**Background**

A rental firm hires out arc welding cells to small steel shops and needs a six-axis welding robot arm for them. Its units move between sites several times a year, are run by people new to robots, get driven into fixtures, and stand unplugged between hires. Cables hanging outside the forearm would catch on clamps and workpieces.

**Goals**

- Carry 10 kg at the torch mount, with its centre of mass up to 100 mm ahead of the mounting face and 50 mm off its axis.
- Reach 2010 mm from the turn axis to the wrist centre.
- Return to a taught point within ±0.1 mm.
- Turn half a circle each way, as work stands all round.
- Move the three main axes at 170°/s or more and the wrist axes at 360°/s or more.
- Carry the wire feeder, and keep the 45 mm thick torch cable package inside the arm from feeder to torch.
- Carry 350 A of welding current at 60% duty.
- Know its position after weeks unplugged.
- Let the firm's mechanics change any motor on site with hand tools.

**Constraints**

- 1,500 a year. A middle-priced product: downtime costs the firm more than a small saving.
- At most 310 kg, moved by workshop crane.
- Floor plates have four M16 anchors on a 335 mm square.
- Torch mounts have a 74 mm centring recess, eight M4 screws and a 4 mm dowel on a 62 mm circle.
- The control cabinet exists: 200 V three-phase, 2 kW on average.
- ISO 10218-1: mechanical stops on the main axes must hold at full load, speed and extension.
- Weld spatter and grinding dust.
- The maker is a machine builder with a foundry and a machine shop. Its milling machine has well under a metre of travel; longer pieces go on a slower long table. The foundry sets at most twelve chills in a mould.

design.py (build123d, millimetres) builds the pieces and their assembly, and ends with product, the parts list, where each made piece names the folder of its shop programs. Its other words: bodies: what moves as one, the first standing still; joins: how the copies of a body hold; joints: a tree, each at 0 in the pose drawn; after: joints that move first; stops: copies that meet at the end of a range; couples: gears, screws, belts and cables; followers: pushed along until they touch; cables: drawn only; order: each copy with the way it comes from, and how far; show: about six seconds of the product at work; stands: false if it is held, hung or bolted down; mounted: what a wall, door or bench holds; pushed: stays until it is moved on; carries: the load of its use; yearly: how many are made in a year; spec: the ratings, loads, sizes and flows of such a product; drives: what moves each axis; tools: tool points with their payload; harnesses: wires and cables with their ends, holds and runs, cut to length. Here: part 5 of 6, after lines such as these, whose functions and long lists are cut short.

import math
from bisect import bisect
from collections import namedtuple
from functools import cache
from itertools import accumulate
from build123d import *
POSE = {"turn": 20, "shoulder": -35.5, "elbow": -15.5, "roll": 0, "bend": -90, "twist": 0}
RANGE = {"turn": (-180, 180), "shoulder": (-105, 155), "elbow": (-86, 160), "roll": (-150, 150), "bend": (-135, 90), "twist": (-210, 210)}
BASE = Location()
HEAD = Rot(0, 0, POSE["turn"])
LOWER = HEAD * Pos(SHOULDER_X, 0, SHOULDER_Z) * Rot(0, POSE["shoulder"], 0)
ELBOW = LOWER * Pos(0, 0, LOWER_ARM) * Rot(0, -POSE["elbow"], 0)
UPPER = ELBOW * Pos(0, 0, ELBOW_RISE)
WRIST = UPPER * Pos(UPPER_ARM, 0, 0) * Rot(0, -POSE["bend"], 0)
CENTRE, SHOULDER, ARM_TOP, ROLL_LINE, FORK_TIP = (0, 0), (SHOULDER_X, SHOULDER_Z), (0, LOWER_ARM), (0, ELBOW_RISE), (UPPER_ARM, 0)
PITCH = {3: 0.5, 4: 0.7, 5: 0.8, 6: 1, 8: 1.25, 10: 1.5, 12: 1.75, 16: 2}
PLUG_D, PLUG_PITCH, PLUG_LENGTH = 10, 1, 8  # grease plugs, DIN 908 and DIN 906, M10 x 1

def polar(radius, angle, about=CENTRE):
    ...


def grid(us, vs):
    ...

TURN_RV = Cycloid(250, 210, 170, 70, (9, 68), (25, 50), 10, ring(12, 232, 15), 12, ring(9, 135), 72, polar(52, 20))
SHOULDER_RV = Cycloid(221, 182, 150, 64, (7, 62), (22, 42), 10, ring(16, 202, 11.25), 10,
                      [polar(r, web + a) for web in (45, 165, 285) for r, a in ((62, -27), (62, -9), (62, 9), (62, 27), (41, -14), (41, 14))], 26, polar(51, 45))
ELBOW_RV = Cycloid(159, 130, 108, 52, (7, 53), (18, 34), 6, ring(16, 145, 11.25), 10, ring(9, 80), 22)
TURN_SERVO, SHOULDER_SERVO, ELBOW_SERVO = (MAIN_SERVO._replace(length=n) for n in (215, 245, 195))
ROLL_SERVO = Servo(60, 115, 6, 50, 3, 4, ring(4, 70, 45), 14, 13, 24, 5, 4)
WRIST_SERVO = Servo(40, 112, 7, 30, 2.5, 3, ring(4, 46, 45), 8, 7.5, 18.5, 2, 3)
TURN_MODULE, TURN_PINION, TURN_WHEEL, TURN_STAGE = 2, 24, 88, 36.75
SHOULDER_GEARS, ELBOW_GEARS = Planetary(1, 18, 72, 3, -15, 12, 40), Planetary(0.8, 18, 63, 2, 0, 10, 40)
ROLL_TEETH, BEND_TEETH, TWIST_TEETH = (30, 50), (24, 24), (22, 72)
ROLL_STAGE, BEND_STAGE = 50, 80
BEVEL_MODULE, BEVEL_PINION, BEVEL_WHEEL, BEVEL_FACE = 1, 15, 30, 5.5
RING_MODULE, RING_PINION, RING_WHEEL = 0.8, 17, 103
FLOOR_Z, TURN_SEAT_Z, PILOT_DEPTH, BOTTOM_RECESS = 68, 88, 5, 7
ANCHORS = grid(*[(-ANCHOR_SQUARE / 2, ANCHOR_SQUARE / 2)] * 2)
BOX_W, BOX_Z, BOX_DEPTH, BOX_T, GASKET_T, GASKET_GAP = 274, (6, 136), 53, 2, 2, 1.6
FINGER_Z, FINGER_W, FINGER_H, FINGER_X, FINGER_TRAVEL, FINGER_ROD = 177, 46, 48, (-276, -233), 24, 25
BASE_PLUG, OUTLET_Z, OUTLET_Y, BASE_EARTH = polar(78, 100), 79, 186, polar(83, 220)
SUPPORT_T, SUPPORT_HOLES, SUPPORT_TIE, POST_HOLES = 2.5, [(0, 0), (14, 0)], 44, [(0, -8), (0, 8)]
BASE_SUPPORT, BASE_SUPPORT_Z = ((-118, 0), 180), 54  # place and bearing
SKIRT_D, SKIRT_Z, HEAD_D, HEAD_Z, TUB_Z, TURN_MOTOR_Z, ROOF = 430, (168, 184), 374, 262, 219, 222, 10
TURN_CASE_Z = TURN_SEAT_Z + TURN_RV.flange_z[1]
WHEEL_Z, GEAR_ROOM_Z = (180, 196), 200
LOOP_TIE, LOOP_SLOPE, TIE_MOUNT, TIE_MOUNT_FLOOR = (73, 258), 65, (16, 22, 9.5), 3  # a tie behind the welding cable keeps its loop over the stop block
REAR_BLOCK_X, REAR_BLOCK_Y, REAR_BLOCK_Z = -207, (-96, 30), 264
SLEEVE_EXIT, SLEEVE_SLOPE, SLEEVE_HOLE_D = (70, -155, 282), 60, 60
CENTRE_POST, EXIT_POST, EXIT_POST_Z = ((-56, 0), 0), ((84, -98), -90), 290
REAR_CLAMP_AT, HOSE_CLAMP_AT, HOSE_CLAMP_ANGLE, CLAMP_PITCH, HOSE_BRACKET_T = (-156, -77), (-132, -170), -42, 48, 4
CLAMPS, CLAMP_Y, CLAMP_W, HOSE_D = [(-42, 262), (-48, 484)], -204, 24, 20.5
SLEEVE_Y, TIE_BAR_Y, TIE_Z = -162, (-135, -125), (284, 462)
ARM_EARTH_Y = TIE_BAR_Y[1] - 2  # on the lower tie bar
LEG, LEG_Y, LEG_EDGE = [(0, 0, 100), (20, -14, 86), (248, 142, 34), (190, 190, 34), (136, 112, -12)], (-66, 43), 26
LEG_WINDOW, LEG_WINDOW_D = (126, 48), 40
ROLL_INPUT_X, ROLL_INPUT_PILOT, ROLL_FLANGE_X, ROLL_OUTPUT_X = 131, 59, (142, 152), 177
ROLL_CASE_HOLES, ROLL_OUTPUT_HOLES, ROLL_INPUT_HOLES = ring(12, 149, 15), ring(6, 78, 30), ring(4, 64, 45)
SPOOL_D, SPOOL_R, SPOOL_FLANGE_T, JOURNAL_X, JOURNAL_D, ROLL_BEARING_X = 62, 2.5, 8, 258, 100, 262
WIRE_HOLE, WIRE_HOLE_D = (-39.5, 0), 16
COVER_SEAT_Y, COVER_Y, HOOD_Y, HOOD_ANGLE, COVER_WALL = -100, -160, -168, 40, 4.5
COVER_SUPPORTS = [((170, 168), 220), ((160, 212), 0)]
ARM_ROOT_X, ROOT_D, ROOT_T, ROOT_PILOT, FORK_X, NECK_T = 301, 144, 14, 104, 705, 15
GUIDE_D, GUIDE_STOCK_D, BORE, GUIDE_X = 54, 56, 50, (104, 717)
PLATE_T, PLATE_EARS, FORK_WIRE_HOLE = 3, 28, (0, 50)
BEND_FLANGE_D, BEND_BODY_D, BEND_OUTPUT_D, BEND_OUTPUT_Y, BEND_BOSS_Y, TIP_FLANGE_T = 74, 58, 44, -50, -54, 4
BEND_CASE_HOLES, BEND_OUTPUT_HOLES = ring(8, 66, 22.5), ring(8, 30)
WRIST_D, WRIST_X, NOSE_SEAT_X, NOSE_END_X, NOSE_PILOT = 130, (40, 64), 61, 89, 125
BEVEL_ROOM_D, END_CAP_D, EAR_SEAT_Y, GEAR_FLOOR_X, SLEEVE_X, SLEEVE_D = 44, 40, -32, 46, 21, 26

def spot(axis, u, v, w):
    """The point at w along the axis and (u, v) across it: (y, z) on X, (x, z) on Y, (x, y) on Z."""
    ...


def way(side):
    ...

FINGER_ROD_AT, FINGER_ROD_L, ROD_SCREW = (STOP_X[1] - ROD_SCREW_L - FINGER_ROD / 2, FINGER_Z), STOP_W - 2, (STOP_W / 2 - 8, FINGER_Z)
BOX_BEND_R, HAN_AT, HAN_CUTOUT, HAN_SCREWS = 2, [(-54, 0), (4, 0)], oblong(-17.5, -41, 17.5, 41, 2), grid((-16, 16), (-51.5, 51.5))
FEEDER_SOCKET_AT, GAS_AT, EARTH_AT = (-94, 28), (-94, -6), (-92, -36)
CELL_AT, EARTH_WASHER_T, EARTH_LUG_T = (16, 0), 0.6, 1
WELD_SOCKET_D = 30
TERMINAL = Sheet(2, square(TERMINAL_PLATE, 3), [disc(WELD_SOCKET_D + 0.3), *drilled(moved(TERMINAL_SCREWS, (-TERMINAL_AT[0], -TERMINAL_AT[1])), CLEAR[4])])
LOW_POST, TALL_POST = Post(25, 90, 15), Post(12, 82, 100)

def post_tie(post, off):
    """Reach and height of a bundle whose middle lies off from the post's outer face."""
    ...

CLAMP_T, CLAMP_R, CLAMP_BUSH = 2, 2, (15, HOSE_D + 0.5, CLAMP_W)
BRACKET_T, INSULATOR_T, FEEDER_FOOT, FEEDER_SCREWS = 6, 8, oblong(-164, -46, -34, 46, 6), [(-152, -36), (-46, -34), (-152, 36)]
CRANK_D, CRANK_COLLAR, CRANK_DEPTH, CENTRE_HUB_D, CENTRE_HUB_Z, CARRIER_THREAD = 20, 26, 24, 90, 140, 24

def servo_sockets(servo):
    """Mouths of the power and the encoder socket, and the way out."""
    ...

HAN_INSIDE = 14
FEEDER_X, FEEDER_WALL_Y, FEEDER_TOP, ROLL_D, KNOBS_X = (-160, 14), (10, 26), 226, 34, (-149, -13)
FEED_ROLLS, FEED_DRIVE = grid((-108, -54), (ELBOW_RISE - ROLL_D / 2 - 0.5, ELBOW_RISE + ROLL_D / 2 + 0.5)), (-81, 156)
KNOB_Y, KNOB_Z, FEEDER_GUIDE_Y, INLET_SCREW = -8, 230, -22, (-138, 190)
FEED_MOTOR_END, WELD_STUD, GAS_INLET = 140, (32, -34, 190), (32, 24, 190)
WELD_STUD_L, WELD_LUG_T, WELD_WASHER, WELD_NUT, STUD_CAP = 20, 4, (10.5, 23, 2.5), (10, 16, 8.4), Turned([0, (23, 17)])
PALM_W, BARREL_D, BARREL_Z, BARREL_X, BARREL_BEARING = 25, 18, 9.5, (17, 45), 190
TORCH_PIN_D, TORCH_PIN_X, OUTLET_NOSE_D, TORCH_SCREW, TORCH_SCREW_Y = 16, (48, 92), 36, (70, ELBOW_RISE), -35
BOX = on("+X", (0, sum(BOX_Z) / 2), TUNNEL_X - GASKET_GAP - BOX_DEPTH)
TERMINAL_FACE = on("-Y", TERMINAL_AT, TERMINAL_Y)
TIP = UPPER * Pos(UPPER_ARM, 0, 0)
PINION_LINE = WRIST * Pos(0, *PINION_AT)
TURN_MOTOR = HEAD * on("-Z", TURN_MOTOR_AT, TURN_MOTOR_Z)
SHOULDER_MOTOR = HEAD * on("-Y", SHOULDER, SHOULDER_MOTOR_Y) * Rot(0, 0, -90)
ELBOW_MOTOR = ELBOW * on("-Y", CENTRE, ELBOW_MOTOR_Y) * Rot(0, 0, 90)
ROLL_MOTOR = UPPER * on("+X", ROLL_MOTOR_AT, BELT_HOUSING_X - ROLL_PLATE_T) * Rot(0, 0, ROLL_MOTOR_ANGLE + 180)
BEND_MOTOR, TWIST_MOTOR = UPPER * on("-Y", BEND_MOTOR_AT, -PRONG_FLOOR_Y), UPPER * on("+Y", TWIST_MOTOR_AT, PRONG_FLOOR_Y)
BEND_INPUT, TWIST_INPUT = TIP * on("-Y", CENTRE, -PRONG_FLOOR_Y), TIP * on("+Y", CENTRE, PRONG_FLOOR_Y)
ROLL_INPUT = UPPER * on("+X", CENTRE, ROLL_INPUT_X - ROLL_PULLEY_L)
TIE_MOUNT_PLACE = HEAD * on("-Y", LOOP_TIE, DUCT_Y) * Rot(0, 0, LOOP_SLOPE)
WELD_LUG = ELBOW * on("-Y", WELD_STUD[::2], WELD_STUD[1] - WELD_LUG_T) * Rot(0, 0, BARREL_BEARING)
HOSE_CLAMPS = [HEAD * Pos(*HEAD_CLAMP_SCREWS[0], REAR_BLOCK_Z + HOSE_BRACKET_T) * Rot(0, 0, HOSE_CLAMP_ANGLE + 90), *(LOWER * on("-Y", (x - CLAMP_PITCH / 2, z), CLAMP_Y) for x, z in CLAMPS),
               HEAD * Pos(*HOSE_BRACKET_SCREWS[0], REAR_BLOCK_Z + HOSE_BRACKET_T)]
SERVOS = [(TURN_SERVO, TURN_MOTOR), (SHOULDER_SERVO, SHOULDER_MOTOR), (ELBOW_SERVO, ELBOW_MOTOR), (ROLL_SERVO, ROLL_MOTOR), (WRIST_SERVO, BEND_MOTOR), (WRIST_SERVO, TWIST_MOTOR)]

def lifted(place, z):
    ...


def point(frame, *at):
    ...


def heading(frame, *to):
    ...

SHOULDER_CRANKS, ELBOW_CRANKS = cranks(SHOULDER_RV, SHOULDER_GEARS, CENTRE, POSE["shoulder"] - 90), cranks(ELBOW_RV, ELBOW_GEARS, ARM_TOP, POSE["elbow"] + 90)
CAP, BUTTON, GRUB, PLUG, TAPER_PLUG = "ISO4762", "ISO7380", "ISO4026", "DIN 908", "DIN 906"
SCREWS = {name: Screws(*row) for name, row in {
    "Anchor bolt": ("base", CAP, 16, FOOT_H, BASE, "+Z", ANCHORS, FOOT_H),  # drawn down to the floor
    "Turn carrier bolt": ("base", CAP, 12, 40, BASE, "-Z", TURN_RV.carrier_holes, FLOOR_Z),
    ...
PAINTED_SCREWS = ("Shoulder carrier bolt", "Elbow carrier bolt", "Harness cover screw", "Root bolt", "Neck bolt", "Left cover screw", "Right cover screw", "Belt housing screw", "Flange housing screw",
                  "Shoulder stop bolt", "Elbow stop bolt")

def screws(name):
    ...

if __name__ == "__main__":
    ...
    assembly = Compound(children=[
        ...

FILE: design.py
        *screws("Turn case bolt"),  # Turn case bolt
        *screws("Turn motor bolt"),  # Turn motor bolt
        *screws("Turn pinion screw"),  # Turn pinion screw
        *screws("Centre post screw"),  # Centre post screw
        *screws("Exit post screw"),  # Exit post screw
        *screws("Hose bracket screw"),  # Hose bracket screw
        *screws("Tie mount screw"),  # Tie mount screw
        *screws("Bracket tab screw"),  # Bracket tab screw
        *screws("Head clamp screw"),  # Head clamp screw
        *screws("Shoulder case bolt"),  # Shoulder case bolt
        *screws("Shoulder motor bolt"),  # Shoulder motor bolt
        *screws("Shoulder gear screw"),  # Shoulder gear screw
        *screws("Shoulder grease outlet"),  # Shoulder grease outlet
        *screws("Shoulder grease inlet"),  # Shoulder grease inlet
        *screws("Shoulder carrier bolt"),  # Shoulder carrier bolt
        *screws("Arm clamp screw"),  # Arm clamp screw
        *screws("Elbow carrier bolt"),  # Elbow carrier bolt
        *screws("Elbow grease inlet"),  # Elbow grease inlet
        *screws("Elbow grease outlet"),  # Elbow grease outlet
        *screws("Elbow case bolt"),  # Elbow case bolt
        *screws("Elbow motor bolt"),  # Elbow motor bolt
        *screws("Elbow gear screw"),  # Elbow gear screw
        *screws("Roll case screw"),  # Roll case screw
        *screws("Roll pulley screw"),  # Roll pulley screw
        *screws("Belt housing screw"),  # Belt housing screw
        *screws("Roll motor screw"),  # Roll motor screw
        *screws("Roll plate screw"),  # Roll plate screw
        *screws("Roll end screw"),  # Roll end screw
        *screws("Elbow support screw"),  # Elbow support screw
        *screws("Harness cover screw"),  # Harness cover screw
        *screws("Feeder bracket bolt"),  # Feeder bracket bolt
        *screws("Feeder screw"),  # Feeder screw
        *screws("Inlet guide screw"),  # Inlet guide screw
        *screws("Roll shaft screw"),  # Roll shaft screw
        *screws("Root bolt"),  # Root bolt
        *screws("Neck bolt"),  # Neck bolt
        *screws("Bend case screw"),  # Bend case screw
        *screws("Spigot screw"),  # Spigot screw
        *screws("Bend motor screw"),  # Bend motor screw
        *screws("Twist motor screw"),  # Twist motor screw
        *screws("Bend plate screw"),  # Bend plate screw
        *screws("Twist plate screw"),  # Twist plate screw
        *screws("Left cover screw"),  # Left cover screw
        *screws("Right cover screw"),  # Right cover screw
        *screws("Bevel pinion screw"),  # Bevel pinion screw
        *screws("Bend output screw"),  # Bend output screw
        *screws("Sleeve set screw"),  # Sleeve set screw
        *screws("Wrist grease screw"),  # Wrist grease screw
        *screws("Flange housing screw"),  # Flange housing screw
        *screws("Ring gear screw"),  # Ring gear screw
        *screws("Bend rotor screw"),  # Bend rotor screw
        *screws("Bend input screw"),  # Bend input screw
        *screws("Twist rotor screw"),  # Twist rotor screw
        *screws("Twist input screw"),  # Twist input screw
        *screws("Arm earth screw"),  # Arm earth screw
        *screws("Shoulder stop bolt"),  # Shoulder stop bolt
        *screws("Elbow stop bolt"),  # Elbow stop bolt
        *screws("Belt cover screw"),  # Belt cover screw
        *screws("Torch clamp screw"),  # Torch clamp screw
        *screws("Bevel wheel screw"),  # Bevel wheel screw
        *screws("Wrist grease inlet"),  # Wrist grease inlet
    ])

# ================================================================ The product
BLUE, BLACK = "#0c4cb0 paint", "black paint"
IRON, CAST_ALLOY, ALLOY, GEAR_STEEL, C45, SHEET, PLATE, ACETAL = ("ductile iron", "aluminium A356", "aluminium 6061-T6", "case-hardening steel 16MnCr5", "steel C45", "steel DC01", "mild steel S235", "acetal (POM)")
TOUGH_STEEL, LAMINATE = "alloy steel 42CrMo4", "phenolic laminate"
MADE = {
    (IRON, BLUE): ["Base", "Turning head", "Lower arm"],
    (CAST_ALLOY, BLUE): ["Elbow casing", "Harness cover", "Belt housing", "Upper arm", "Fork", "Left cover", "Right cover", "Wrist housing"],
    (ALLOY, BLUE): ["Belt cover", "Flange housing"],
    (ALLOY, "aluminium"): ["Guide tube", "Roll pulley", "Roll motor pulley", "Bend pulley"],
    (GEAR_STEEL, "steel"): ["Turn pinion", "Shoulder input gear", "Elbow input gear", "Pinion shaft", "Ring gear"],
    (C45, "steel"): ["Cable tube", "Bearing spigot", "Bearing sleeve", "Bearing spacer", "Twist input shaft"],
    (C45, "nickel"): ["Tool flange"], (C45, BLUE): ["Stop block", "Stop pin", "Roll shaft"], (TOUGH_STEEL, "blackened steel"): ["Stop finger"],
    ("hardened shaft steel", BLUE): ["Stop rod"],  # it is hard-chromed; only its ends are painted
    (SHEET, BLUE): ["Connector box", "Bottom plate"], (SHEET, "steel"): ["Spigot shim"],
    (SHEET, "zinc steel"): ["Terminal plate", "Cable support", "Cable post", "Centre post", "Hose clamp", "Hose bracket", "Wrist motor plate", "Roll pulley disc", "Bend pulley disc",
                            "Twist motor disc", "Twist pulley disc", "Pinion washer", "Wheel washer"],
    (PLATE, "zinc steel"): ["Roll motor plate", "Feeder bracket", "Box spacer"], (PLATE, BLUE): ["Turn buffer"],
    ("rubber NBR", "black rubber"): ["Box gasket"], (ACETAL, "#d9d4c8 plastic"): ["Tube liner"], (LAMINATE, "#b9a57c plastic"): ["Feeder insulator"], ("FR4", "green"): ["Battery board"]}


def threads(axis, places, d, w0, w1, male=False):
    return [{"male": male, "d": d, "pitch": PITCH[d], "from": list(spot(axis, *at, w0)), "to": list(spot(axis, *at, w1))} for at in places]


def bought(name, grams, finish="steel", material="steel", **more):
    return {"bought": name, "grams": grams, "finish": finish, "material": material, **more}


def rubber(name, grams, material="rubber NBR"):
    return bought(name, grams, "black rubber", material)


def end_thread(servo):
    return threads("Z", [CENTRE], servo.end_bolt, servo.shaft_end, servo.shaft_end - 3.5 * servo.end_bolt)


def motor_pieces(name, servo, rating, top_rpm, brake, grams, sockets=""):
    unit = f"AC servo motor for robots 200 V {rating}, wound for {top_rpm} rpm, flange {servo.side}, short keyed shaft, with 24 V spring brake of {brake} N m and absolute encoder{sockets}"
    tapped_flange = {"threads": threads("Z", servo.holes, servo.bolt, 0, -servo.flange_t)} if servo is WRIST_SERVO else {}
    return {f"{name} stator": bought(unit, round(0.58 * grams), BLACK, **tapped_flange), f"{name} rotor": bought(unit, round(0.22 * grams), threads=end_thread(servo)),
            f"{name} brake": bought(unit, round(0.16 * grams), BLACK), f"{name} encoder": bought(unit, round(0.04 * grams), BLACK, "aluminium")}


def cycloid_pieces(name, unit, rv, axis, gear, grams):
    return {f"{name} reducer case": bought(unit, grams[0]), f"{name} {gear}": bought(unit, grams[2]),
            f"{name} reducer carrier": bought(unit, grams[1], threads=threads(axis, rv.carrier_holes, rv.carrier_bolt, 0, CARRIER_THREAD)),
            f"{name} O-ring": rubber(f"O-ring {rv.pilot - 4} x 2 NBR", 2)}


def bearing_pieces(name, unit, grams):
    return {f"{name} inner": bought(unit, round(0.35 * grams)), f"{name} outer": bought(unit, round(0.65 * grams))}


def bulkhead_pieces(name, unit, d, grams, finish):
    thread = {"d": d, "pitch": 1, "from": [0, 0, 0]}
    return {name: bought(unit, grams, finish, "brass", threads=[{**thread, "male": True, "to": [0, 0, HAN_INSIDE]}]),
            f"{name} nut": bought(f"lock nut M{d} x 1", round(0.3 * d), "nickel", "brass", threads=[{**thread, "male": False, "to": [0, 0, 4]}])}


def screw_piece(name, s):
    if s.standard in (PLUG, TAPER_PLUG):
        return bought(f"grease plug {s.standard} M10 x 1", 7 if s.standard == PLUG else 4, "zinc steel", threads=[{"male": True, "d": s.d, "pitch": PLUG_PITCH, "from": [0, 0, 0], "to": [0, 0, -s.length]}])
    if name == "Anchor bolt":
        return bought("socket head anchor screw M16, class 12.9, its part above the floor", 70, "blackened steel", threads=threads("Z", [CENTRE], s.d, 0, -s.length, True))
    return {"bought": f"{s.standard} M{s.d}x{s.length}", "finish": BLUE if name in PAINTED_SCREWS else "blackened steel" if s.standard == CAP and name != "Torch clamp screw" else "zinc steel"}


ROLL_REDUCER = "hollow-shaft strain wave unit size 40, 50:1, bore 56, with two input bearings and crossed roller output bearing, sealed and greased for life"
BEND_REDUCER = "strain wave unit size 17, 80:1, with input shaft and crossed roller bearing, sealed and greased for life"
FEEDER = "four-roll wire feeder 42 V 65 W, with gas valve and power-pin torch socket"
PIECES = {
    **{name: {"folder": name.lower().replace(" ", "_"), "material": material, "finish": finish} for (material, finish), names in MADE.items() for name in names},
    **{name: screw_piece(name, s) for name, s in SCREWS.items()},
    **motor_pieces("Turn", TURN_SERVO, "1.5 kW 7.2 N m 12 A", 5000, 12, 9000, ", sockets M23 8 and M17 7 with keyway 1"),
    **motor_pieces("Shoulder", SHOULDER_SERVO, "2.5 kW 11.9 N m 21 A", 5500, 20, 11500, ", sockets M23 6 and M17 8 with keyway 2"),
    **motor_pieces("Elbow", ELBOW_SERVO, "1 kW 4.8 N m 8 A", 5000, 12, 7200), **motor_pieces("Roll", ROLL_SERVO, "400 W 1.27 N m 2.7 A", 6000, 1.3, 1700),
    **motor_pieces("Wrist", WRIST_SERVO, "150 W 0.48 N m 1.6 A", 6000, 0.48, 800),
    **cycloid_pieces("Turn", "hollow two-stage cycloidal reducer, class RV-120C, 36.75:1, tilting moment 3920 N m, with centre gear", TURN_RV, "Z", "centre gear", (9300, 8700, 3200)),
    **cycloid_pieces("Shoulder", "two-stage cycloidal reducer, class RV-125N, 161:1", SHOULDER_RV, "Y", "crank gear", (4900, 7700, 430)),
    **cycloid_pieces("Elbow", "two-stage cycloidal reducer, class RV-42N, 141:1", ELBOW_RV, "Y", "crank gear", (2200, 3660, 220)),
    "Roll reducer case": bought(ROLL_REDUCER, 1800),
    "Roll reducer output": bought(ROLL_REDUCER, 800, threads=threads("X", ROLL_OUTPUT_HOLES, 5, ROLL_OUTPUT_X, ROLL_OUTPUT_X - 10)),
    "Roll wave generator": bought(ROLL_REDUCER, 550, threads=threads("X", ROLL_INPUT_HOLES, 3, ROLL_INPUT_X, ROLL_INPUT_X + 8)),
    "Bend reducer case": bought(BEND_REDUCER, 340), "Bend wave generator": bought(BEND_REDUCER, 90, threads=end_thread(WRIST_SERVO)),
    "Bend reducer output": bought(BEND_REDUCER, 210, threads=threads("Y", BEND_OUTPUT_HOLES, 4, BEND_OUTPUT_Y, BEND_OUTPUT_Y - 9)),
    "Bevel pinion": bought("stock bevel gear, module 1, 15 teeth, hardened and lapped", 7), "Bevel wheel": bought("stock bevel gear, module 1, 30 teeth, bore 10 with keyway, hardened and lapped", 27),
    **bearing_pieces("Centre bearing", "ball bearing 6816, 80 x 100 x 10", 150), **bearing_pieces("Roll bearing", "sealed ball bearing 6820-2RS C3, greased for life, 100 x 125 x 13", 310),
    **bearing_pieces("Wrist bearing", "sealed ball bearing 6807, 35 x 47 x 7", 29), **bearing_pieces("Flange bearing", "crossed roller bearing RB 7013 CC0, preloaded, 70 x 100 x 13", 350),
    "Shaft bearing inner": {"bought": "BEARING 6900"}, "Shaft bearing outer": {"bought": "BEARING 6900"},
    "Tube seal": rubber("lip seal 70 x 80 x 6", 12), "Input seal": rubber("lip seal 35 x 50 x 7 FKM", 11, "rubber FKM"), "Roll seal": rubber("lip seal 105 x 125 x 8", 45),
    "Bore seal": rubber("lip seal 54 x 64 x 5", 7), "Flange seal": rubber("lip seal 75 x 90 x 8", 22), "Shaft seal": rubber("lip seal 10 x 22 x 6", 3), "End cap": rubber("sealing end cap 40 x 4", 8),
    "Motor O-ring": rubber("O-ring 106 x 2 NBR", 1), "Wire bush": rubber("slit rubber cable bush 12 x 16", 2), "Elbow grommet": rubber("slit rubber cable grommet 20 x 40", 13),
    "Stop buffer": bought("blue urethane buffer sleeve 32 x 63 x 40, 92 Shore A", 110, "#0c4cb0 rubber", "TPU"),
    "Tie mount": bought("heavy-duty screw mount for a cable tie, M5, heat-stabilised PA66", 2, "black plastic", "PA6"),
    "Clamp bush": rubber("slit rubber cable bush 15 x 21 x 24", 5), "Stud cap": rubber("insulating cap for an M10 terminal nut", 5),
    "Twist motor pulley": bought("stock pulley HTD 22-3M-9 with one rim, bore 8 with keyway", 8, "aluminium", "aluminium"),
    "Twist pulley": bought("stock pulley HTD 72-3M-9 with one rim, bore 10 with keyway", 105, "aluminium", "aluminium"),
    "Roll belt": rubber("toothed belt HTD 385-5M-9", 14, "rubber CR"), "Bend belt": rubber("toothed belt HTD 740-5M-9", 26, "rubber CR"), "Twist belt": rubber("toothed belt HTD 669-3M-9", 16, "rubber CR"),
    "Finger bush": bought("wrapped steel bush with PTFE lining, ISO 3547, 25 x 28 x 40", 37), "Stop dowel": bought("hardened pull dowel, DIN 7979, 12 m6 x 24", 20),
    "Carrier dowel": {"bought": "ISO2338 8x16"}, "Neck dowel": {"bought": "ISO2338 6x16"}, "Socket nut": {"bought": "CLINCH M4"}, "Clamp nut": {"bought": "CLINCH M6"},
    "Welding lug": bought("tubular crimp lug 95 mm2, M10, tinned", 45, "nickel", "copper"),
    "Welding lug nut": {"bought": "ISO4032 M10"}, "Welding lug washer": bought("conical spring washer DIN 6796, 10", 6, "zinc steel"),
    "Sleeve shim": bought("shim ring DIN 988 18 x 25, picked from 0.3 to 0.7", 0.9),
    "Tube O-ring": rubber("O-ring 70 x 2 NBR", 1), "Seal washer": bought("copper sealing washer DIN 7603 A 5 x 9", 0.4, "copper", "copper"),
    "Insulating bush": bought("flanged insulating bush 6.2 x 8.8 x 14, collar 19 x 4, of phenolic glass laminate", 2, "#b9a57c plastic", LAMINATE),
    "Feeder washer": bought("heavy washer DIN 7349, 6.4 x 17 x 3", 4.6, "zinc steel"),
    "Key": bought("parallel key DIN 6885 A 3 x 3 x 10", 0.7), "Standoff": {"bought": "STANDOFF M3x8"},
    "Earth stud": {"bought": "STUD M5x12"}, "Earth lock washer": bought("serrated lock washer DIN 6798 A 5.3", 0.3, "zinc steel"), "Earth nut": {"bought": "ISO4032 M5"},
    "Power socket": bought("Han 16B bulkhead socket, modular crimp insert 4 x 40 A, 16 x 16 A and 24 x 10 A, 400 V, coded A", 240, "grey paint", "aluminium"),
    "Encoder socket": bought("Han 16B bulkhead socket, crimp insert 40 x 10 A, coded B", 220, "grey paint", "aluminium"),
    **bulkhead_pieces("Feeder socket", "M23 panel socket, 6 pins, 20 A", 20, 45, "nickel"), **bulkhead_pieces("Gas union", "bulkhead push-in union for 8 mm hose", 14, 30, "nickel"),
    **bulkhead_pieces("Welding socket", "insulated welding panel socket 70-95, 500 A", WELD_SOCKET_D, 110, "black plastic"),
    "Feeder frame": bought(FEEDER, 1800, "#c9c6c0 paint", "aluminium", threads=threads("Z", grid(KNOBS_X, [KNOB_Y]), 8, KNOB_Z - 4, KNOB_Z + 12, True)
                           + threads("Y", [INLET_SCREW], 5, FEEDER_GUIDE_Y, FEEDER_GUIDE_Y + 12)),
    "Feed roll": bought(FEEDER, 100), "Feeder knob": bought(FEEDER, 12, "black plastic", "PA6", threads=threads("Z", [CENTRE], 8, 0, 20)),
    "Feeder motor": bought(FEEDER, 1700, BLACK), "Torch socket": bought(FEEDER, 150, "black plastic", "PA6"),
    "Feeder outlet": bought(FEEDER, 950, "brass", "brass", threads=threads("Y", [WELD_STUD[::2]], 10, WELD_STUD[1], WELD_STUD[1] - WELD_STUD_L, True)
                            + threads("Y", [TORCH_SCREW], 8, -OUTLET_NOSE_D / 2, -TORCH_PIN_D / 2))}


def each(*names):
    """The copies that names stand for: every screw of a ring, a numbered copy, a group, or a piece's only copy."""
    return [copy for n in names for copy in ([f"{n}-{k + 1}" for k in range(len(SCREWS[n].places))] if n in SCREWS else [n] if n[-1].isdigit() or n[0] == "@" else [n + "-1"])]


def several(name, count):
    return [f"{name}-{k + 1}" for k in range(count)]


def housed(name, k=1):
    return [f"{name} {part}-{k}" for part in ("stator", "brake", "encoder")]


def hose_clamps(*numbers):
    return [f"{name}-{k}" for name in ("Hose clamp", "Clamp bush") for k in numbers]


FEEDER_PARTS = ["Feeder frame", *several("Feed roll", 5), *several("Feeder knob", 2), "Feeder motor", "Feeder outlet", "Torch socket"]
FINGER_PARTS = ["Stop finger", "Finger bush", *several("Turn buffer", 2)]
CRANK_BODIES = {f"{joint.lower()} crank {k + 1}": (joint, k + 1, place) for joint, places in (("Shoulder", SHOULDER_CRANKS), ("Elbow", ELBOW_CRANKS)) for k, place in enumerate(places)}
BODIES = {body: each(*names, *(n for n, s in SCREWS.items() if s.body == body)) for body, names in {
    "base": ["Base"],
    "stop finger": FINGER_PARTS,
    "head": ["Turning head", "Turn reducer case", "Turn O-ring", "Centre bearing outer", "Tube seal", "Centre post", "Cable post", "Tie mount", "Hose bracket", *several("Clamp nut", 4), *hose_clamps(1, 4),
             *housed("Turn"), *housed("Shoulder"), *several("Motor O-ring", 2), "Input seal-1", "Shoulder reducer case", "Shoulder O-ring"],
    "centre gear": ["Turn centre gear", "Centre bearing inner"],
    "turn rotor": ["Turn rotor", "Turn pinion"],
    "shoulder rotor": ["Shoulder rotor", "Shoulder input gear", "Seal washer-1"],
    "lower arm": ["Lower arm", "Shoulder reducer carrier", "Elbow reducer carrier", "Carrier dowel-2", "Stop pin-1", "Stop buffer-1", "Earth lock washer-3", *hose_clamps(2, 3)],
    **{body: [f"{joint} crank gear-{k}"] for body, (joint, k, _) in CRANK_BODIES.items()},
    "elbow": ["Elbow casing", "Elbow reducer case", "Elbow O-ring", "Stop pin-2", "Stop buffer-2", *housed("Elbow"), "Motor O-ring-3", "Input seal-2", "Harness cover", "Cable support-2",
              "Cable support-3", "Elbow grommet", "Feeder bracket", "Feeder insulator", *FEEDER_PARTS, "Roll reducer case", "Roll belt", "Belt housing", "Roll motor plate", *housed("Roll"),
              *several("Insulating bush", 3), *several("Feeder washer", 3), "Belt cover", "Bore seal-1", "Roll bearing outer", "Roll seal", "Welding lug", "Welding lug washer", "Welding lug nut", "Stud cap"],
    "elbow rotor": ["Elbow rotor", "Elbow input gear", "Seal washer-2"],
    "roll rotor": ["Roll rotor", "Roll motor pulley", "Roll pulley disc"],
    "roll input": ["Roll wave generator", "Roll pulley"],
    "upper arm": ["Upper arm", "Roll reducer output", "Roll shaft", "Roll bearing inner", *several("Wire bush", 2), "Guide tube", *several("Neck dowel", 2), "Fork", "Left cover", "Right cover",
                  *several("Wrist motor plate", 2), *housed("Wrist"), *housed("Wrist", 2), "Bend belt", "Twist belt", "Bend reducer case", "Bearing spigot", "Wrist bearing inner",
                  "Spigot shim", "Shaft seal", *several("Shaft bearing outer", 2)],
    "bend rotor": ["Wrist rotor-1", "Bend pulley-1", "Bend pulley disc-1"],
    "bend input": ["Bend wave generator", "Bend pulley-2", "Bend pulley disc-2"],
    "twist rotor": ["Wrist rotor-2", "Twist motor pulley", "Twist motor disc"],
    "twist input": ["Twist input shaft", "Key-1", "Twist pulley", "Twist pulley disc", "Bevel pinion", "Pinion washer", *several("Shaft bearing inner", 2)],
    "wrist": ["Wrist housing", "Bend reducer output", "Wrist bearing outer", "End cap", "Bearing sleeve", "Shaft bearing outer-3", "Shaft bearing outer-4", "Bore seal-2", "Flange housing",
              "Sleeve shim", "Flange bearing outer", "Flange seal"],
    "pinion shaft": ["Pinion shaft", "Bevel wheel", "Key-2", "Wheel washer", "Bearing spacer", "Shaft bearing inner-3", "Shaft bearing inner-4"],
    "flange": ["Tool flange", "Ring gear", "Flange bearing inner"]}.items()}

PRESSED = {
    "Connector box": [*several("Standoff", 4), *several("Socket nut", 8), "Earth stud"], "Hose bracket": several("Clamp nut", 4),
    "Base": ["Carrier dowel-1"], "Stop block": several("Stop dowel", 2), "Lower arm": ["Carrier dowel-2"], "Stop finger": ["Finger bush"],
    "Cable tube": several("Tube liner", 2), "Turning head": ["Tube seal", "Input seal-1"], "Turn centre gear": ["Centre bearing inner"],
    "Elbow casing": ["Input seal-2", "Roll bearing outer", "Roll seal", "Elbow grommet"], "Belt cover": ["Bore seal-1"], "Welding lug nut": ["Stud cap"],
    "Roll shaft": ["Wire bush-1"], "Upper arm": several("Neck dowel", 2), "Fork": ["Wire bush-2"],
    "Bearing spigot": ["Wrist bearing inner", "Shaft seal", *several("Shaft bearing outer", 2)], "Bearing sleeve": ["Shaft bearing outer-3", "Shaft bearing outer-4"],
    "Wrist housing": ["End cap", "Bore seal-2"], "Flange housing": ["Flange seal"],
    # The feeder comes whole from its maker: its motor, outlet and socket are screwed on, and its rolls turn on their studs under keepers
    "Feeder frame": [*several("Feed roll", 5), "Feeder motor", "Feeder outlet"], "Feeder outlet": ["Torch socket"]}
# Only one ring of a bearing is pressed; the other slides on, and is clamped, set with retaining compound or left to float.
GLUED = {"Stop finger": several("Turn buffer", 2), "Roll shaft": ["Guide tube", "Roll bearing inner"], "Twist input shaft": ["Bevel pinion", *several("Shaft bearing inner", 2)]}
CLAMPED = {f"Hose clamp-{k + 1}": [f"Clamp bush-{k + 1}"] for k in range(len(HOSE_CLAMPS))}
JOINS = [[copy, *each(seat), how] for how, table in (("press", PRESSED), ("glue", GLUED), ("clamp", CLAMPED)) for seat, names in table.items() for copy in each(*names)]


def hinge(name, fixed, moving, frame, side):
    travel = {"range": [end - POSE[name] for end in RANGE[name]]} if name in RANGE else {}
    return {"name": name, "type": "hinge", "on": fixed, "moves": moving, "at": point(frame, 0, 0, 0), "axis": heading(frame, side), **travel}

# The twist input runs in the fork's spigot, on the bend axis; it is listed on the wrist, from which its bevel mesh counts
JOINTS = [
    hinge("turn", "base", "head", lifted(HEAD, TURN_CASE_Z), "+Z"), hinge("shoulder", "head", "lower arm", LOWER, "+Y"), hinge("elbow", "lower arm", "elbow", ELBOW, "-Y"),
    hinge("roll", "elbow", "upper arm", UPPER * Pos(ROLL_OUTPUT_X, 0, 0), "+X"), hinge("bend", "upper arm", "wrist", WRIST, "-Y"), hinge("twist", "wrist", "flange", WRIST * Pos(NOSE_SEAT_X, 0, 0), "+X"),
    *(hinge(body, fixed, body, frame, side) for body, fixed, frame, side in (
        ("centre gear", "head", lifted(HEAD, GEAR_ROOM_Z), "+Z"), ("turn rotor", "head", TURN_MOTOR, "-Z"), ("shoulder rotor", "head", SHOULDER_MOTOR, "-Z"), ("elbow rotor", "elbow", ELBOW_MOTOR, "-Z"),
        ("roll input", "elbow", ROLL_INPUT, "+Z"), ("roll rotor", "elbow", ROLL_MOTOR, "+Z"), ("bend input", "upper arm", BEND_INPUT, "+Z"), ("bend rotor", "upper arm", BEND_MOTOR, "+Z"),
        ("pinion shaft", "wrist", PINION_LINE * Pos(SLEEVE_X, 0, 0), "+X"), ("twist input", "wrist", TWIST_INPUT, "+Z"), ("twist rotor", "upper arm", TWIST_MOTOR, "+Z"))),
    *(hinge(body, "lower arm", body, place, "+Y") for body, (_, _, place) in CRANK_BODIES.items()),
    {"name": "stop finger", "type": "slide", "on": "base", "moves": "stop finger", "at": list(spot("Y", *FINGER_ROD_AT, 0)), "axis": [0, 1, 0], "range": [-FINGER_TRAVEL, FINGER_TRAVEL]}]


def couple(follows, drive, ratio, follower, driver, **how):
    return {"follows": follows, "drive": drive, "ratio": ratio, "between": each(follower, driver), **how}


SHOULDER_RATIO, ELBOW_RATIO = (1 + g.pins * g.planet / g.sun for g in (SHOULDER_GEARS, ELBOW_GEARS))
COUPLES = [
    couple("centre gear", "turn", -TURN_STAGE, "Turn centre gear", "Turn reducer carrier", unit=True),
    couple("turn rotor", "centre gear", -TURN_WHEEL / TURN_PINION, "Turn pinion", "Turn centre gear"),
    *(couple(body, joint.lower(), -SHOULDER_GEARS.pins, f"{joint} crank gear-{k}", "Shoulder reducer carrier" if joint == "Shoulder" else "Elbow reducer case", unit=True) for body, (joint, k, _) in CRANK_BODIES.items()),
    couple("shoulder rotor", "shoulder crank 1", -SHOULDER_RATIO / SHOULDER_GEARS.pins, "Shoulder input gear", "Shoulder crank gear", planet=True),
    couple("elbow rotor", "elbow crank 1", -ELBOW_RATIO / ELBOW_GEARS.pins, "Elbow input gear", "Elbow crank gear", planet=True),
    couple("roll input", "roll", -ROLL_STAGE, "Roll wave generator", "Roll reducer output", unit=True),
    couple("roll rotor", "roll input", ROLL_TEETH[1] / ROLL_TEETH[0], "Roll motor pulley", "Roll pulley", belt="Roll belt-1"),
    couple("bend input", "bend", -BEND_STAGE, "Bend wave generator", "Bend reducer output", unit=True),
    couple("bend rotor", "bend input", BEND_TEETH[1] / BEND_TEETH[0], "Bend pulley-1", "Bend pulley-2", belt="Bend belt-1"),
    couple("pinion shaft", "twist", -RING_WHEEL / RING_PINION, "Pinion shaft", "Ring gear"),
    couple("twist input", "pinion shaft", -BEVEL_WHEEL / BEVEL_PINION, "Bevel pinion", "Bevel wheel"),
    couple("twist rotor", "twist input", TWIST_TEETH[1] / TWIST_TEETH[0], "Twist motor pulley", "Twist pulley", belt="Twist belt-1")]


# ---------------------------------------------------------------- Order of assembly
def put(frame, side, travel, *names):
    return {"put": each(*names), "from": heading(frame, side), "travel": travel}


def lead(frame, moves, *names):
    """Brought round a corner: each move is a side and a distance, from the place outward."""
    return {"put": each(*names), "path": [[round(travel * v, 4) for v in heading(frame, side)] for side, travel in moves]}


def tighten(*names, reach=25):
    return [put(SCREWS[n].frame, SCREWS[n].side, SCREWS[n].length + reach, n) for n in names]


def group(name, first, *steps):
    return {"group": name, "steps": [{"put": each(*first)}, *steps]}


def both_rings(name, k=1):
    return f"{name} inner-{k}", f"{name} outer-{k}"


def main_motor_steps(name, k, frame, on_shaft, screw, aside="-Z"):
    return [group(f"{name} motor", [*housed(name), f"{name} rotor"], put(frame, "+Z", 10, f"Motor O-ring-{k}"), *(put(frame, "+Z", 45, n) for n in on_shaft), *tighten(screw)),
            put(frame, "-Z", 100, f"@{name} motor"), lead(frame, [("-Z", 270), (aside, 200)], f"{name} motor bolt")]


def wrist_motor_steps(name, k, frame, pulley):
    return [group(f"{name} motor", [*housed("Wrist", k), f"Wrist rotor-{k}"], put(frame, "+Z", 25, f"Wrist motor plate-{k}"), *tighten(f"{name} motor screw"), put(frame, "+Z", 20, pulley)),
            put(frame, "+Z", 140, f"@{name} motor"), *tighten(f"{name} plate screw")]


ORDER = [
    {"put": each("Base")},
    group("finger", ["Stop finger"], put(BASE, "+Y", 50, "Finger bush"), put(BASE, "-Y", 20, "Turn buffer-1"), put(BASE, "+Y", 20, "Turn buffer-2")),
    group("stop", ["Stop block"], put(BASE, "+X", 50, "@finger"), put(BASE, "+Y", 200, "Stop rod"), *tighten("Stop rod screw")),
    group("turn reducer", ["Turn reducer case", "Turn reducer carrier", "Turn centre gear"], put(HEAD, "+Z", 80, "Turn O-ring"), put(HEAD, "+Z", 20, *both_rings("Centre bearing"))),
    group("head", ["Turning head"], put(HEAD, "-Z", 100, "Tube seal"), put(HEAD, "-Z", 100, "@turn reducer"), *tighten("Turn case bolt", "Turn grease inlet")),
    put(BASE, "+Z", 100, "Carrier dowel-1"), put(BASE, "+Z", 120, "@head"), *tighten("Turn carrier bolt", "Turn grease outlet"),
    put(BASE, "-Z", 80, "Tube O-ring"), put(BASE, "-Z", 230, "Cable tube"), *tighten("Cable tube screw"),
    put(BASE, "-Z", 150, "Tube liner-1"), lead(HEAD, [("+Z", 135), ("-X", 250)], "Tube liner-2"), put(BASE, "-Z", 60, "Cable support-1"), *tighten("Base support screw"),
    put(BASE, "-X", 100, "@stop"), put(BASE, "-Z", 160, *several("Stop dowel", 2)), *tighten("Stop bolt"),
    lead(HEAD, [("+Z", 60), ("-X", 45), ("+Z", 400)], "Centre post"), put(HEAD, "+Z", 450, "Cable post"), *tighten("Centre post screw", "Exit post screw"),
    *main_motor_steps("Turn", 1, TURN_MOTOR, ["Turn pinion"], "Turn pinion screw", "-Y"),
    group("shoulder reducer", ["Shoulder reducer case", "Shoulder reducer carrier", *several("Shoulder crank gear", 3)], put(HEAD, "+Y", 40, "Shoulder O-ring")),
    put(HEAD, "-Y", 100, "@shoulder reducer"), *tighten("Shoulder case bolt", "Shoulder grease outlet"), put(HEAD, "+Y", 60, "Input seal-1"),
    *main_motor_steps("Shoulder", 2, SHOULDER_MOTOR, ["Shoulder input gear", "Seal washer-1"], "Shoulder gear screw"),
    group("lower arm", ["Lower arm"], put(LOWER, "+Y", 30, "Carrier dowel-2"), put(LOWER, "+Y", 20, "Stop buffer-1"), put(LOWER, "+Y", 90, "Stop pin-1"), *tighten("Shoulder stop bolt")),
    put(LOWER, "-Y", 60, "@lower arm"), *tighten("Shoulder carrier bolt", "Shoulder grease inlet"),
    group("elbow reducer", ["Elbow reducer case", "Elbow reducer carrier", *several("Elbow crank gear", 2)], put(ELBOW, "+Y", 40, "Elbow O-ring")),
    group("roll motor", [*housed("Roll"), "Roll rotor"], put(ROLL_MOTOR, "+Z", 30, "Roll motor plate"), *tighten("Roll motor screw"), put(ROLL_MOTOR, "+Z", 20, "Roll motor pulley")),
    group("roll belt drive", ["Belt housing"], put(ELBOW, "-X", 50, "@roll motor"), *tighten("Roll plate screw", reach=10), put(ELBOW, "+X", 30, "Roll belt"), put(ELBOW, "+X", 20, "Roll pulley disc"),
          *tighten("Roll end screw")),
    group("elbow", ["Elbow casing"], put(ELBOW, "-Y", 80, "@elbow reducer"), *tighten("Elbow case bolt", "Elbow grease outlet"),
          put(ELBOW, "-Y", 20, "Stop buffer-2"), put(ELBOW, "-Y", 90, "Stop pin-2"), *tighten("Elbow stop bolt"),
          put(ELBOW, "+Y", 60, "Input seal-2"), put(ELBOW, "-X", 60, "Roll reducer case", "Roll reducer output", "Roll wave generator"), *tighten("Roll case screw"),
          put(ELBOW, "+X", 40, *both_rings("Roll bearing")), put(ELBOW, "+X", 20, "Roll seal"), put(ELBOW, "+X", 130, "Roll shaft"), *tighten("Roll shaft screw"),
          # With the motor slid in, the pulley goes through the window into the slack belt; the motor is then drawn out in its slots and its screws are tightened.
          lead(ELBOW, [("-X", 7), ("+Z", 200)], "@roll belt drive"), *tighten("Belt housing screw"), put(ELBOW, "-X", 40, "Roll pulley"), *tighten("Roll pulley screw"),
          put(ELBOW, "-Y", 20, "Cable support-2", "Cable support-3"), *tighten("Elbow support screw")),
    put(ELBOW, "+Y", 60, "@elbow"), *tighten("Elbow carrier bolt", "Elbow grease inlet"),
    *main_motor_steps("Elbow", 3, ELBOW_MOTOR, ["Elbow input gear", "Seal washer-2"], "Elbow gear screw"),
    put(UPPER, "+X", 220, "Guide tube"), group("belt cover", ["Belt cover"], put(UPPER, "-X", 20, "Bore seal-1")), put(UPPER, "-X", 20, "@belt cover"), *tighten("Belt cover screw"),
    # The wrist's harness is wound on the spool and taped along the bare guide tube; upper arm and fork then slide over its free end.
    put(UPPER, "+X", 430, "Upper arm"), *tighten("Root bolt", reach=120), put(UPPER, "+X", 30, *several("Neck dowel", 2)),
    group("pinion", ["Bearing sleeve"], put(WRIST, "-X", 10, *both_rings("Shaft bearing", 3)), put(WRIST, "+X", 25, "Bearing spacer"), put(WRIST, "+X", 10, *both_rings("Shaft bearing", 4)),
          put(WRIST, "+X", 50, "Pinion shaft"), put(WRIST, "+Y", 10, "Key-2")),
    group("flange", ["Flange housing"], put(WRIST, "-X", 30, "Flange seal"), put(WRIST, "+X", 40, "Tool flange"), put(WRIST, "-X", 25, *both_rings("Flange bearing")),
          put(WRIST, "-X", 15, "Ring gear"), *tighten("Ring gear screw")),
    group("spigot", ["Bearing spigot"], put(TIP, "-Y", 20, *both_rings("Shaft bearing")), put(TIP, "+Y", 20, "Shaft seal"), put(TIP, "+Y", 10, *both_rings("Shaft bearing", 2)),
          put(TIP, "+Y", 40, "Twist input shaft"), put(TIP, "-Y", 20, "Bevel pinion"), put(TIP, "-Y", 10, "Pinion washer"), *tighten("Bevel pinion screw"),
          put(TIP, "-Y", 25, *both_rings("Wrist bearing")), put(TIP, "+X", 10, "Key-1")),
    put(UPPER, "+X", 40, "Fork"), *(lead(UPPER, [("-X", 34), (side, 150)], *bolts) for side, bolts in (("-Y", each("Neck bolt")[:2]), ("+Y", each("Neck bolt")[2:]))),
    put(WRIST, "+X", 100, "Wrist housing"), put(TIP, "-Y", 60, "Bend reducer case", "Bend reducer output", "Bend wave generator"), *tighten("Bend case screw", "Bend output screw"),
    put(WRIST, "+Y", 70, "End cap"), lead(WRIST, [("-X", 12), ("+Y", 70)], "Bevel wheel"), put(WRIST, "+X", 60, "Sleeve shim"), put(WRIST, "+X", 70, "@pinion"),
    lead(WRIST, [("-X", 5), ("+Y", 70)], "Wheel washer"), *tighten("Bevel wheel screw", reach=40), put(TIP, "+Y", 30, "Spigot shim"), put(TIP, "+Y", 50, "@spigot"),
    *tighten("Spigot screw", "Wrist grease inlet"),
    put(WRIST, "+X", 30, "Bore seal-2"), put(WRIST, "+X", 40, "@flange"), *tighten("Flange housing screw", "Sleeve set screw", "Wrist grease screw"),
    put(ELBOW, "+Z", 30, "Feeder bracket"), *tighten("Feeder bracket bolt"), put(ELBOW, "+Z", 30, "Feeder insulator"), put(ELBOW, "-X", 200, *FEEDER_PARTS),
    *(lead(ELBOW, [("+Z", 18), ("+Y" if y > 0 else "-Y", 60)], copy) for name in ("Insulating bush", "Feeder washer") for copy, (_, y) in zip(several(name, 3), FEEDER_SCREWS)),
    *tighten("Feeder screw", "Inlet guide screw", "Torch clamp screw"),
    *wrist_motor_steps("Bend", 1, BEND_MOTOR, "Bend pulley-1"), *wrist_motor_steps("Twist", 2, TWIST_MOTOR, "Twist motor pulley"),
    # The arm's harness is drawn in here; then the slit bushes close round the wrist's harness, and the grommet round the arm's.
    lead(UPPER, [("-X", 32), ("-Y", 120)], "Wire bush-1"), lead(UPPER, [("+X", 22), ("+Y", 55), ("+X", 25), ("+Y", 100)], "Wire bush-2"), put(ELBOW, "+Y", 60, "Elbow grommet"),
    put(BASE, "-Z", 80, "Earth lock washer-2"), *tighten("Base earth screw"), put(LOWER, "+Y", 80, "Earth lock washer-3"), *tighten("Arm earth screw", reach=60),
    put(TIP, "-Y", 20, "Bend pulley-2"), put(TIP, "-Y", 20, "Bend belt"), put(TIP, "-Y", 10, *several("Bend pulley disc", 2)), *tighten("Bend rotor screw", "Bend input screw"),
    put(TIP, "+Y", 20, "Twist pulley"), put(TIP, "+Y", 20, "Twist belt"), put(TIP, "+Y", 10, "Twist motor disc", "Twist pulley disc"), *tighten("Twist rotor screw", "Twist input screw"),
    group("box", ["Connector box"], put(BOX, "-Z", 15, *several("Standoff", 4), "Earth stud"), put(BOX, "+Z", 60, *several("Socket nut", 8)),
          put(BOX, "-Z", 30, "Power socket", "Encoder socket", "Feeder socket", "Gas union"),
          put(BOX, "+Z", 60, "Feeder socket nut", "Gas union nut", "Earth lock washer"), put(BOX, "+Z", 60, "Earth nut"), *tighten("Socket screw"),  # the earth nut comes off again for its lug
          put(BOX, "+Z", 60, "Battery board"), *tighten("Board screw")),
    put(BASE, "-X", 20, "Box gasket"), put(BASE, "-X", 20, *several("Box spacer", 4)), put(BASE, "-X", 70, "@box"), *tighten("Box screw"),
    group("hose bracket", ["Hose bracket"], put(HEAD, "-Z", 10, *several("Clamp nut", 2)), put(HEAD, "+Y", 10, "Clamp nut-3", "Clamp nut-4"), *tighten("Bracket tab screw")),
    put(HEAD, "+Z", 40, "@hose bracket"), put(HEAD, "-Y", 30, "Tie mount"), *tighten("Tie mount screw"),
    group("terminal", ["Terminal plate"], put(BASE, "-Y", 50, "Welding socket"), put(BASE, "+Y", 50, "Welding socket nut")), put(BASE, "-Y", 60, "@terminal"), *tighten("Terminal plate screw"),
    put(ELBOW, "-Y", 30, "Welding lug"), put(ELBOW, "-Y", 30, "Welding lug washer"), put(ELBOW, "-Y", 30, "Welding lug nut"), put(ELBOW, "-Y", 30, "Stud cap"),
    put(HEAD, "+Z", 30, "Clamp bush-1", "Clamp bush-4"), put(LOWER, "-Y", 30, "Clamp bush-2", "Clamp bush-3"),
    put(HEAD, "+Z", 30, "Hose clamp-1", "Hose clamp-4"), put(LOWER, "-Y", 30, "Hose clamp-2", "Hose clamp-3"), *tighten("Hose bracket screw", "Head clamp screw", "Arm clamp screw"),
    put(ELBOW, "-Y", 80, "Harness cover"), put(UPPER, "-Y", 30, "Right cover"), put(UPPER, "+Y", 30, "Left cover"), put(BASE, "-Z", 20, "Bottom plate"),
    *tighten("Harness cover screw", "Right cover screw", "Left cover screw", "Bottom plate screw"),
    *(lead(BASE, [("+Z", 30), ("+Y" if y > 0 else "-Y", 200)], bolt) for bolt, (_, y) in zip(each("Anchor bolt"), ANCHORS))]


# ---------------------------------------------------------------- Wiring
# The controller's cabinet is left out. It holds the breaker, the fuses of each rail, six servo amplifiers, the brake relays, and the contactors that the stop buttons open; its cables plug into the box.
#   200 V three-phase, amplifiers 1 to 6 -> power socket -> motors: turn 12 A, shoulder 21 A (on the 40 A contacts), elbow 8 A, roll 2.7 A, bend and twist 1.6 A (three times that for seconds)
#   24 V, brake relays 1 to 6 -> power socket -> spring brakes, 0.8 A on the main axes and 0.3 A on the wrist; they close when the supply is cut
#   5 V and serial data, encoder inputs 1 to 6 -> encoder socket -> absolute encoders, 0.1 A each; 3.6 V from the battery board keeps their count
#   42 V 4 A and 24 V 0.3 A, welding source -> feeder socket -> feed motor and gas valve; 350 A at 60% duty (270 A without end), welding source -> welding socket -> feeder outlet
def end(copy, by, frame, at, out, row, **more):
    return {"on": copy, "by": by, "at": point(frame, *at), "out": heading(frame, *out), "row": heading(frame, row), **more}


def box_end(socket, by, at, **more):
    return end("Connector box-1", by, BOX, (*at, HAN_INSIDE), ["+Z"], "+Y", drawn=socket, **more)


def hold(how, copy, frame, at, *along):
    return {how: copy, "at": point(frame, *at), "along": heading(frame, *along)}


def via(frame, *places):
    return [point(frame, *at) for at in places]


# Each axis: the copies that carry its two sockets, their plugs, the motor's wire and amps, and the brake's.
AXES = {
    "turn": ("Turn brake-1", "Turn encoder-1", "M23 8", "M17 7", "AWG14", 12, "AWG22", 0.8),
    "shoulder": ("Shoulder brake-1", "Shoulder encoder-1", "M23 6", "M17 8", "4 mm2 PTFE", 21, "AWG22", 0.8),
    "elbow": ("Elbow brake-1", "Elbow encoder-1", "M23 6", "M17 8", "AWG16", 8, "AWG22", 0.8),
    "roll": ("Roll brake-1", "Roll encoder-1", "M12 power 6", "M12 8", "AWG20", 2.7, "AWG20", 0.3),
    "bend": ("Wrist encoder-1", "Wrist encoder-1", "Micro-Fit 2x3", "Nano-Fit 2x4", "AWG22", 1.6, "AWG24", 0.3),
    "twist": ("Wrist encoder-2", "Wrist encoder-2", "Micro-Fit 2x3", "Nano-Fit 2x4", "AWG22", 1.6, "AWG24", 0.3)}
# The wrist's two motors have a harness of their own, which plugs into the arm's under the elbow's harness cover.
WRIST_AXES = ("bend", "twist")
# The turn's and the shoulder's plugs lie within reach of each other's sockets, so their inserts differ in poles and in keyway.
CODINGS = {"turn": "coded insert: keyway 1, 8 poles for power, 7 for the encoder", "shoulder": "coded insert: keyway 2, 6 poles for power, 8 for the encoder"}
MOTOR_ENDS = {f"{axis} {kind}": end(row[k], row[k + 2], frame, servo_sockets(servo)[k], servo_sockets(servo)[2], "+X", keyed=CODINGS.get(axis, "length of its branch"), fitted_in_place=axis not in WRIST_AXES)
              for (axis, row), (servo, frame) in zip(AXES.items(), SERVOS) for k, kind in enumerate(("motor", "encoder"))}
INLINE_PLUGS = {"wrist power": ("Micro-Fit 2x6", (212, -143, 228)), "wrist signals": ("Nano-Fit 2x7", (212, -143, 250))}


def inline_ends(side, mate):
    return {name: {"by": plug, "at": point(ELBOW, *at), "out": heading(ELBOW, side), "row": heading(ELBOW, "+Z"), "mates": f"{mate}.{name}", "body": "elbow"} for name, (plug, at) in INLINE_PLUGS.items()}


WRIST_ENDS = {**inline_ends("-X", "Arm"), **{name: plug for name, plug in MOTOR_ENDS.items() if name.startswith(WRIST_AXES)}}
ENDS = {
    "power": box_end("Power socket-1", "heavy-duty 39", HAN_AT[0], amps=40, mm2=6, keyed="code pins A"), "encoders": box_end("Encoder socket-1", "heavy-duty 40", HAN_AT[1], amps=10, keyed="code pins B"),
    "feeder in": box_end("Feeder socket-1", "M23 6", FEEDER_SOCKET_AT), "battery": {"board": "Battery board-1", "ref": "J1"},
    "gas in": end("Gas union-1", "fitting", BOX, (*GAS_AT, HAN_INSIDE), ["+Z"], "+Y"), "earth": end("Earth stud-1", "ring M5", BOX, (*EARTH_AT, BOX_T + EARTH_WASHER_T), (-2, 1, 0), "+Z"),
    "base earth": end("Base earth screw-1", "ring M5", BASE, (*BASE_EARTH, FLOOR_Z - EARTH_WASHER_T), (*BASE_EARTH, 0), "-Z"),
    "gas out": end("Feeder outlet-1", "fitting", ELBOW, GAS_INLET, ["+Y"], "+X"),
    "feeder": end("Feeder motor-1", "M17 4", ELBOW, (FEED_DRIVE[0], FEED_MOTOR_END, FEED_DRIVE[1]), ["+Y"], "+X", fitted_in_place=True),
    "arm earth": end("Arm earth screw-1", "ring M5", LOWER, spot("Y", *CLAMPS[0], ARM_EARTH_Y + EARTH_WASHER_T), (-1, 0, 1), "+Y"),
    **inline_ends("+X", "Wrist"), **{name: plug for name, plug in MOTOR_ENDS.items() if not name.startswith(WRIST_AXES)}}
WELD_ENDS = {"weld in": end("Welding socket-1", "screw", TERMINAL_FACE, (0, 0, TERMINAL.t - HAN_INSIDE), ["-Z"], "+X", amps=500, mm2=95),
             "weld out": end("Feeder outlet-1", "ring M10", WELD_LUG, (BARREL_X[1], 0, BARREL_Z - WELD_LUG_T), ["+X"], "+Z", drawn="Welding lug-1", amps=500, mm2=95)}
HOSE_Y, HOSE_Z, SLEEVE, HOSE = CLAMP_Y - HOSE_D / 2, REAR_BLOCK_Z + HOSE_BRACKET_T + HOSE_D / 2, "grey sleeve 48", "sleeve 20"
BASE_TIE_X, GUIDE_TIES = BASE_SUPPORT[0][0] - SUPPORT_TIE, ((440, 110), (620, 90))  # guide ties: x and bearing


def head_tie(y, off):
    reach, height = post_tie(TALL_POST, off)
    return hold("tie", "Centre post-1", HEAD, (CENTRE_POST[0][0] + reach, y, TURN_MOTOR_Z + height), *spot("Y", *polar(1, TALL_POST.angle), 0))


HOLDS = {
    "base tie": hold("tie", "Cable support-1", BASE, (BASE_TIE_X, 7, BASE_SUPPORT_Z - 17.5), "+X"),
    "head tie": head_tie(8, 16),
    "exit tie": hold("tie", "Cable post-1", HEAD, (EXIT_POST[0][0], SLEEVE_EXIT[1], EXIT_POST_Z + post_tie(LOW_POST, 0)[1]), *spot("Y", *polar(1, SLEEVE_SLOPE), 0)),
    **{f"arm tie {k + 1}": hold("tie", "Lower arm-1", LOWER, (CLAMPS[k][0], SLEEVE_Y, z), "+Z") for k, z in enumerate(TIE_Z)},
    "elbow tie": hold("tie", "Cable support-2", ELBOW, spot("Y", *polar(-SUPPORT_TIE, HOOD_ANGLE, COVER_SUPPORTS[0][0]), COVER_SEAT_Y - 30), *spot("Y", *polar(1, HOOD_ANGLE), 0)),
    "grommet": hold("by", "Elbow grommet-1", ELBOW, spot("Y", *LEG_WINDOW, LEG_Y[1] - 4), "+Y")}
WRIST_HOLDS = {
    "roll tie": hold("tie", "Cable support-3", ELBOW, spot("Y", *polar(SUPPORT_TIE, 0, COVER_SUPPORTS[1][0]), COVER_SEAT_Y - 9), "+X"),
    **{f"guide tie {k + 1}": {"by": "tape", **hold("on", "Guide tube-1", UPPER, (x, *polar(GUIDE_STOCK_D / 2 + 7, bearing)), "+X")} for k, (x, bearing) in enumerate(GUIDE_TIES)},
    "spool bush": hold("by", "Wire bush-1", UPPER, (JOURNAL_X + 9, *WIRE_HOLE), "+X"), "fork bush": hold("by", "Wire bush-2", UPPER, (FORK_X + 16, *FORK_WIRE_HOLE), "+X")}
BARE = 18  # the welding cable's sleeve stops this far from a clamp's middle, so that the bush grips the cable itself


def clamp_holds(name, k, frame, side):
    sleeve_ends = {f"{name} {word}": {"at": point(frame, *(way(side) * s * BARE)), "along": heading(frame, side)} for word, s in (("in", -1), ("out", 1))}
    return {name: hold("by", f"Clamp bush-{k}", frame, (0, 0, 0), side), **sleeve_ends}


WELD_HOLDS = {
    "base tie": hold("tie", "Cable support-1", BASE, (BASE_TIE_X, -15.5, BASE_SUPPORT_Z - 11), "+X"), "head tie": head_tie(-15, 12),
    **clamp_holds("rear clamp", 4, HEAD * Pos(*REAR_CLAMP_AT, HOSE_Z), "-Y"), **clamp_holds("head clamp", 1, HEAD * Pos(*HOSE_CLAMP_AT, HOSE_Z) * Rot(0, 0, HOSE_CLAMP_ANGLE), "+X"),
    "loop tie": hold("tie", "Tie mount-1", TIE_MOUNT_PLACE, (0, 0, TIE_MOUNT[2] + CLAMP_BUSH[1] / 2), "+X"),
    **{name: place for k, (x, z) in enumerate(CLAMPS) for name, place in clamp_holds(f"arm clamp {k + 1}", k + 2, LOWER * Pos(x, HOSE_Y, z), "+Z").items()}}


def covered(cover, *stations):
    return {"via": list(stations), "cover": cover}


# Through the turn axis both harnesses run as loose, greased cores without a cover, so that each twists by itself. They stand upright for 280 under the head tie:
# half a turn is 640 degrees a metre at most, and the screened pairs and the welding cable's cores bear over 700.
RUNS = [
    covered("braid", "power", 208, "base tie"), covered("braid", "encoders", 203, "base tie"), covered("tape", "feeder in", 229, "base tie"), ["battery", 195, "base tie"], ["gas in", 227, "base tie"],
    ["earth", 235, *via(BASE, (-305, -112, 48), (-275, -80, 38)), "base tie"],
    ["base tie", 150, *via(BASE, (-125, -8, 28), (-120, -55, 45), (-105, -85, 58)), "base earth"],
    ["base tie", 780, *via(BASE, (-115, 18, 28), (-60, 65, 21), (10, 105, 21), (75, 92, 21), (92, 42, 21), (50, 10, 25), (8, 9, 55), (0, 9, 100), (0, 9, 200)), "head tie"],
    covered("braid", "head tie", 330, *via(HEAD, (25, 12, 378), (65, 15, 335), (75, 25, 275), (86, 65, 255)), "turn motor"),
    covered("braid", "head tie", 370, *via(HEAD, (25, 10, 376), (80, 20, 330), (104, 80, 275), (88, 125, 290)), "turn encoder"),
    covered("braid", "head tie", 335, *via(HEAD, (25, 25, 378), (90, 70, 360), (130, 110, 375)), "shoulder motor"),
    covered("braid", "head tie", 345, *via(HEAD, (20, 30, 384), (90, 80, 372), (130, 120, 392)), "shoulder encoder"),
    covered("braid", "head tie", 410, *via(HEAD, (22, -4, 376), (52, -18, 345), (35, -28, 296), (8, -75, 275), (15, -125, 245), (50, -152, 250)), "exit tie"),
    covered(SLEEVE, "exit tie", 570, *via(LOWER, (-40, -156, -50), (-15, -158, 60)), "arm tie 1"),
    covered("grey braid", "arm tie 1", 180, "arm tie 2"), ["arm tie 1", 150, *via(LOWER, (-55, -158, 322), (-82, -135, 322), (-74, -122, 294)), "arm earth"],
    covered(SLEEVE, "arm tie 2", 535, *via(LOWER, (-40, -156, 660), (0, -154, 750)), *via(ELBOW, (60, -145, 75)), "elbow tie"),
    ["elbow tie", 185, *via(ELBOW, (190, -140, 175), (245, -140, 205)), "wrist power"],
    covered("braid", "elbow tie", 205, *via(ELBOW, (195, -132, 178), (252, -135, 212)), "wrist signals"),
    covered("braid", "elbow tie", 360, *via(ELBOW, (195, -125, 178), (222, -85, 165), (205, -35, 125), (160, -20, 80), (128, 0, 50)), "grommet"),
    covered("braid", "grommet", 255, *via(ELBOW, (108, 88, 70), (55, 80, 96), (-5, 72, 90)), "elbow motor"), covered("braid", "grommet", 215, *via(ELBOW, (105, 95, 72), (45, 100, 88)), "elbow encoder"),
    covered("braid", "grommet", 260, *via(ELBOW, (120, 100, 90), (70, 150, 170)), "roll motor"), covered("braid", "grommet", 275, *via(ELBOW, (115, 100, 95), (50, 150, 170)), "roll encoder"),
    covered("braid", "grommet", 370, *via(ELBOW, (110, 110, 90), (20, 200, 120), (-60, 230, 150)), "feeder"), ["grommet", 250, *via(ELBOW, (110, 90, 90), (50, 80, 170)), "gas out"]]
WRIST_RUNS = [
    ["wrist power", 85, *via(ELBOW, (174, -128, 218)), "roll tie"], ["wrist signals", 100, *via(ELBOW, (168, -127, 231)), "roll tie"],
    covered("braid", "roll tie", 880, *via(UPPER, (232, -92, 16), (220, *polar(76, 135)), *((200 + 4 * k, *polar(max(68 - 6 * k, 54), 80 - 60 * k)) for k in range(11))), "spool bush"),
    covered("braid", "spool bush", 181, *via(UPPER, (320, -37, 8), (380, -26, 26)), "guide tie 1", 181, "guide tie 2", 103, "fork bush"),
    ["fork bush", 126, *via(UPPER, (745, 30, 48), (760, 70, 46)), "bend motor"], ["fork bush", 138, *via(UPPER, (743, 30, 62), (755, 70, 64)), "bend encoder"],
    covered("tape", "fork bush", 235, *via(UPPER, (745, 30, 42), (785, 52, 40), (800, 0, 38), (798, -58, 42)), "twist encoder"),
    ["fork bush", 170, *via(UPPER, (745, -5, 72), (775, -25, 82), (800, -62, 72)), "twist motor"]]
WELD_RUNS = [
    covered("braid", "weld in", 170, *via(BASE, (-192, -88, 55), (-210, -50, 50), (-195, -20, 45)), "base tie"),
    ["base tie", 680, *via(BASE, (-110, -45, 24), (-60, -110, 18), (-5, -110, 18), (5, -60, 22), (2, -20, 52), (0, -15, 100), (0, -15, 200)), "head tie"],
    {**covered(HOSE, "head tie", 252, *via(HEAD, (-16, -17, 350), (-38, -24, 367), (-62, -27, 350), (-77, -20, 313), (-112, -6, 297), (-146, -20, 287)), "rear clamp in"), "dressed": True},
    covered(HOSE, "rear clamp out", 67, "head clamp in"),
    covered(HOSE, "head clamp out", 214, *via(HEAD, (-60, -212, 254), (0, -217, 232), (45, -217, 231)), "loop tie"),
    covered(HOSE, "loop tie", 520, *via(HEAD, (112, -214, 325), (143, -208, 422)), *via(LOWER, (-12, -205, 100)), "arm clamp 1 in"),
    covered(HOSE, "arm clamp 1 out", 187, "arm clamp 2 in"),
    covered(HOSE, "arm clamp 2 out", 572, *via(LOWER, (-70, -200, 645), (-100, -170, 780)), *via(ELBOW, (-105, -115, 128), (-55, -65, 168)), "weld out"),
    *([f"{name} in", BARE, name, BARE, f"{name} out"] for name, place in WELD_HOLDS.items() if "by" in place)]
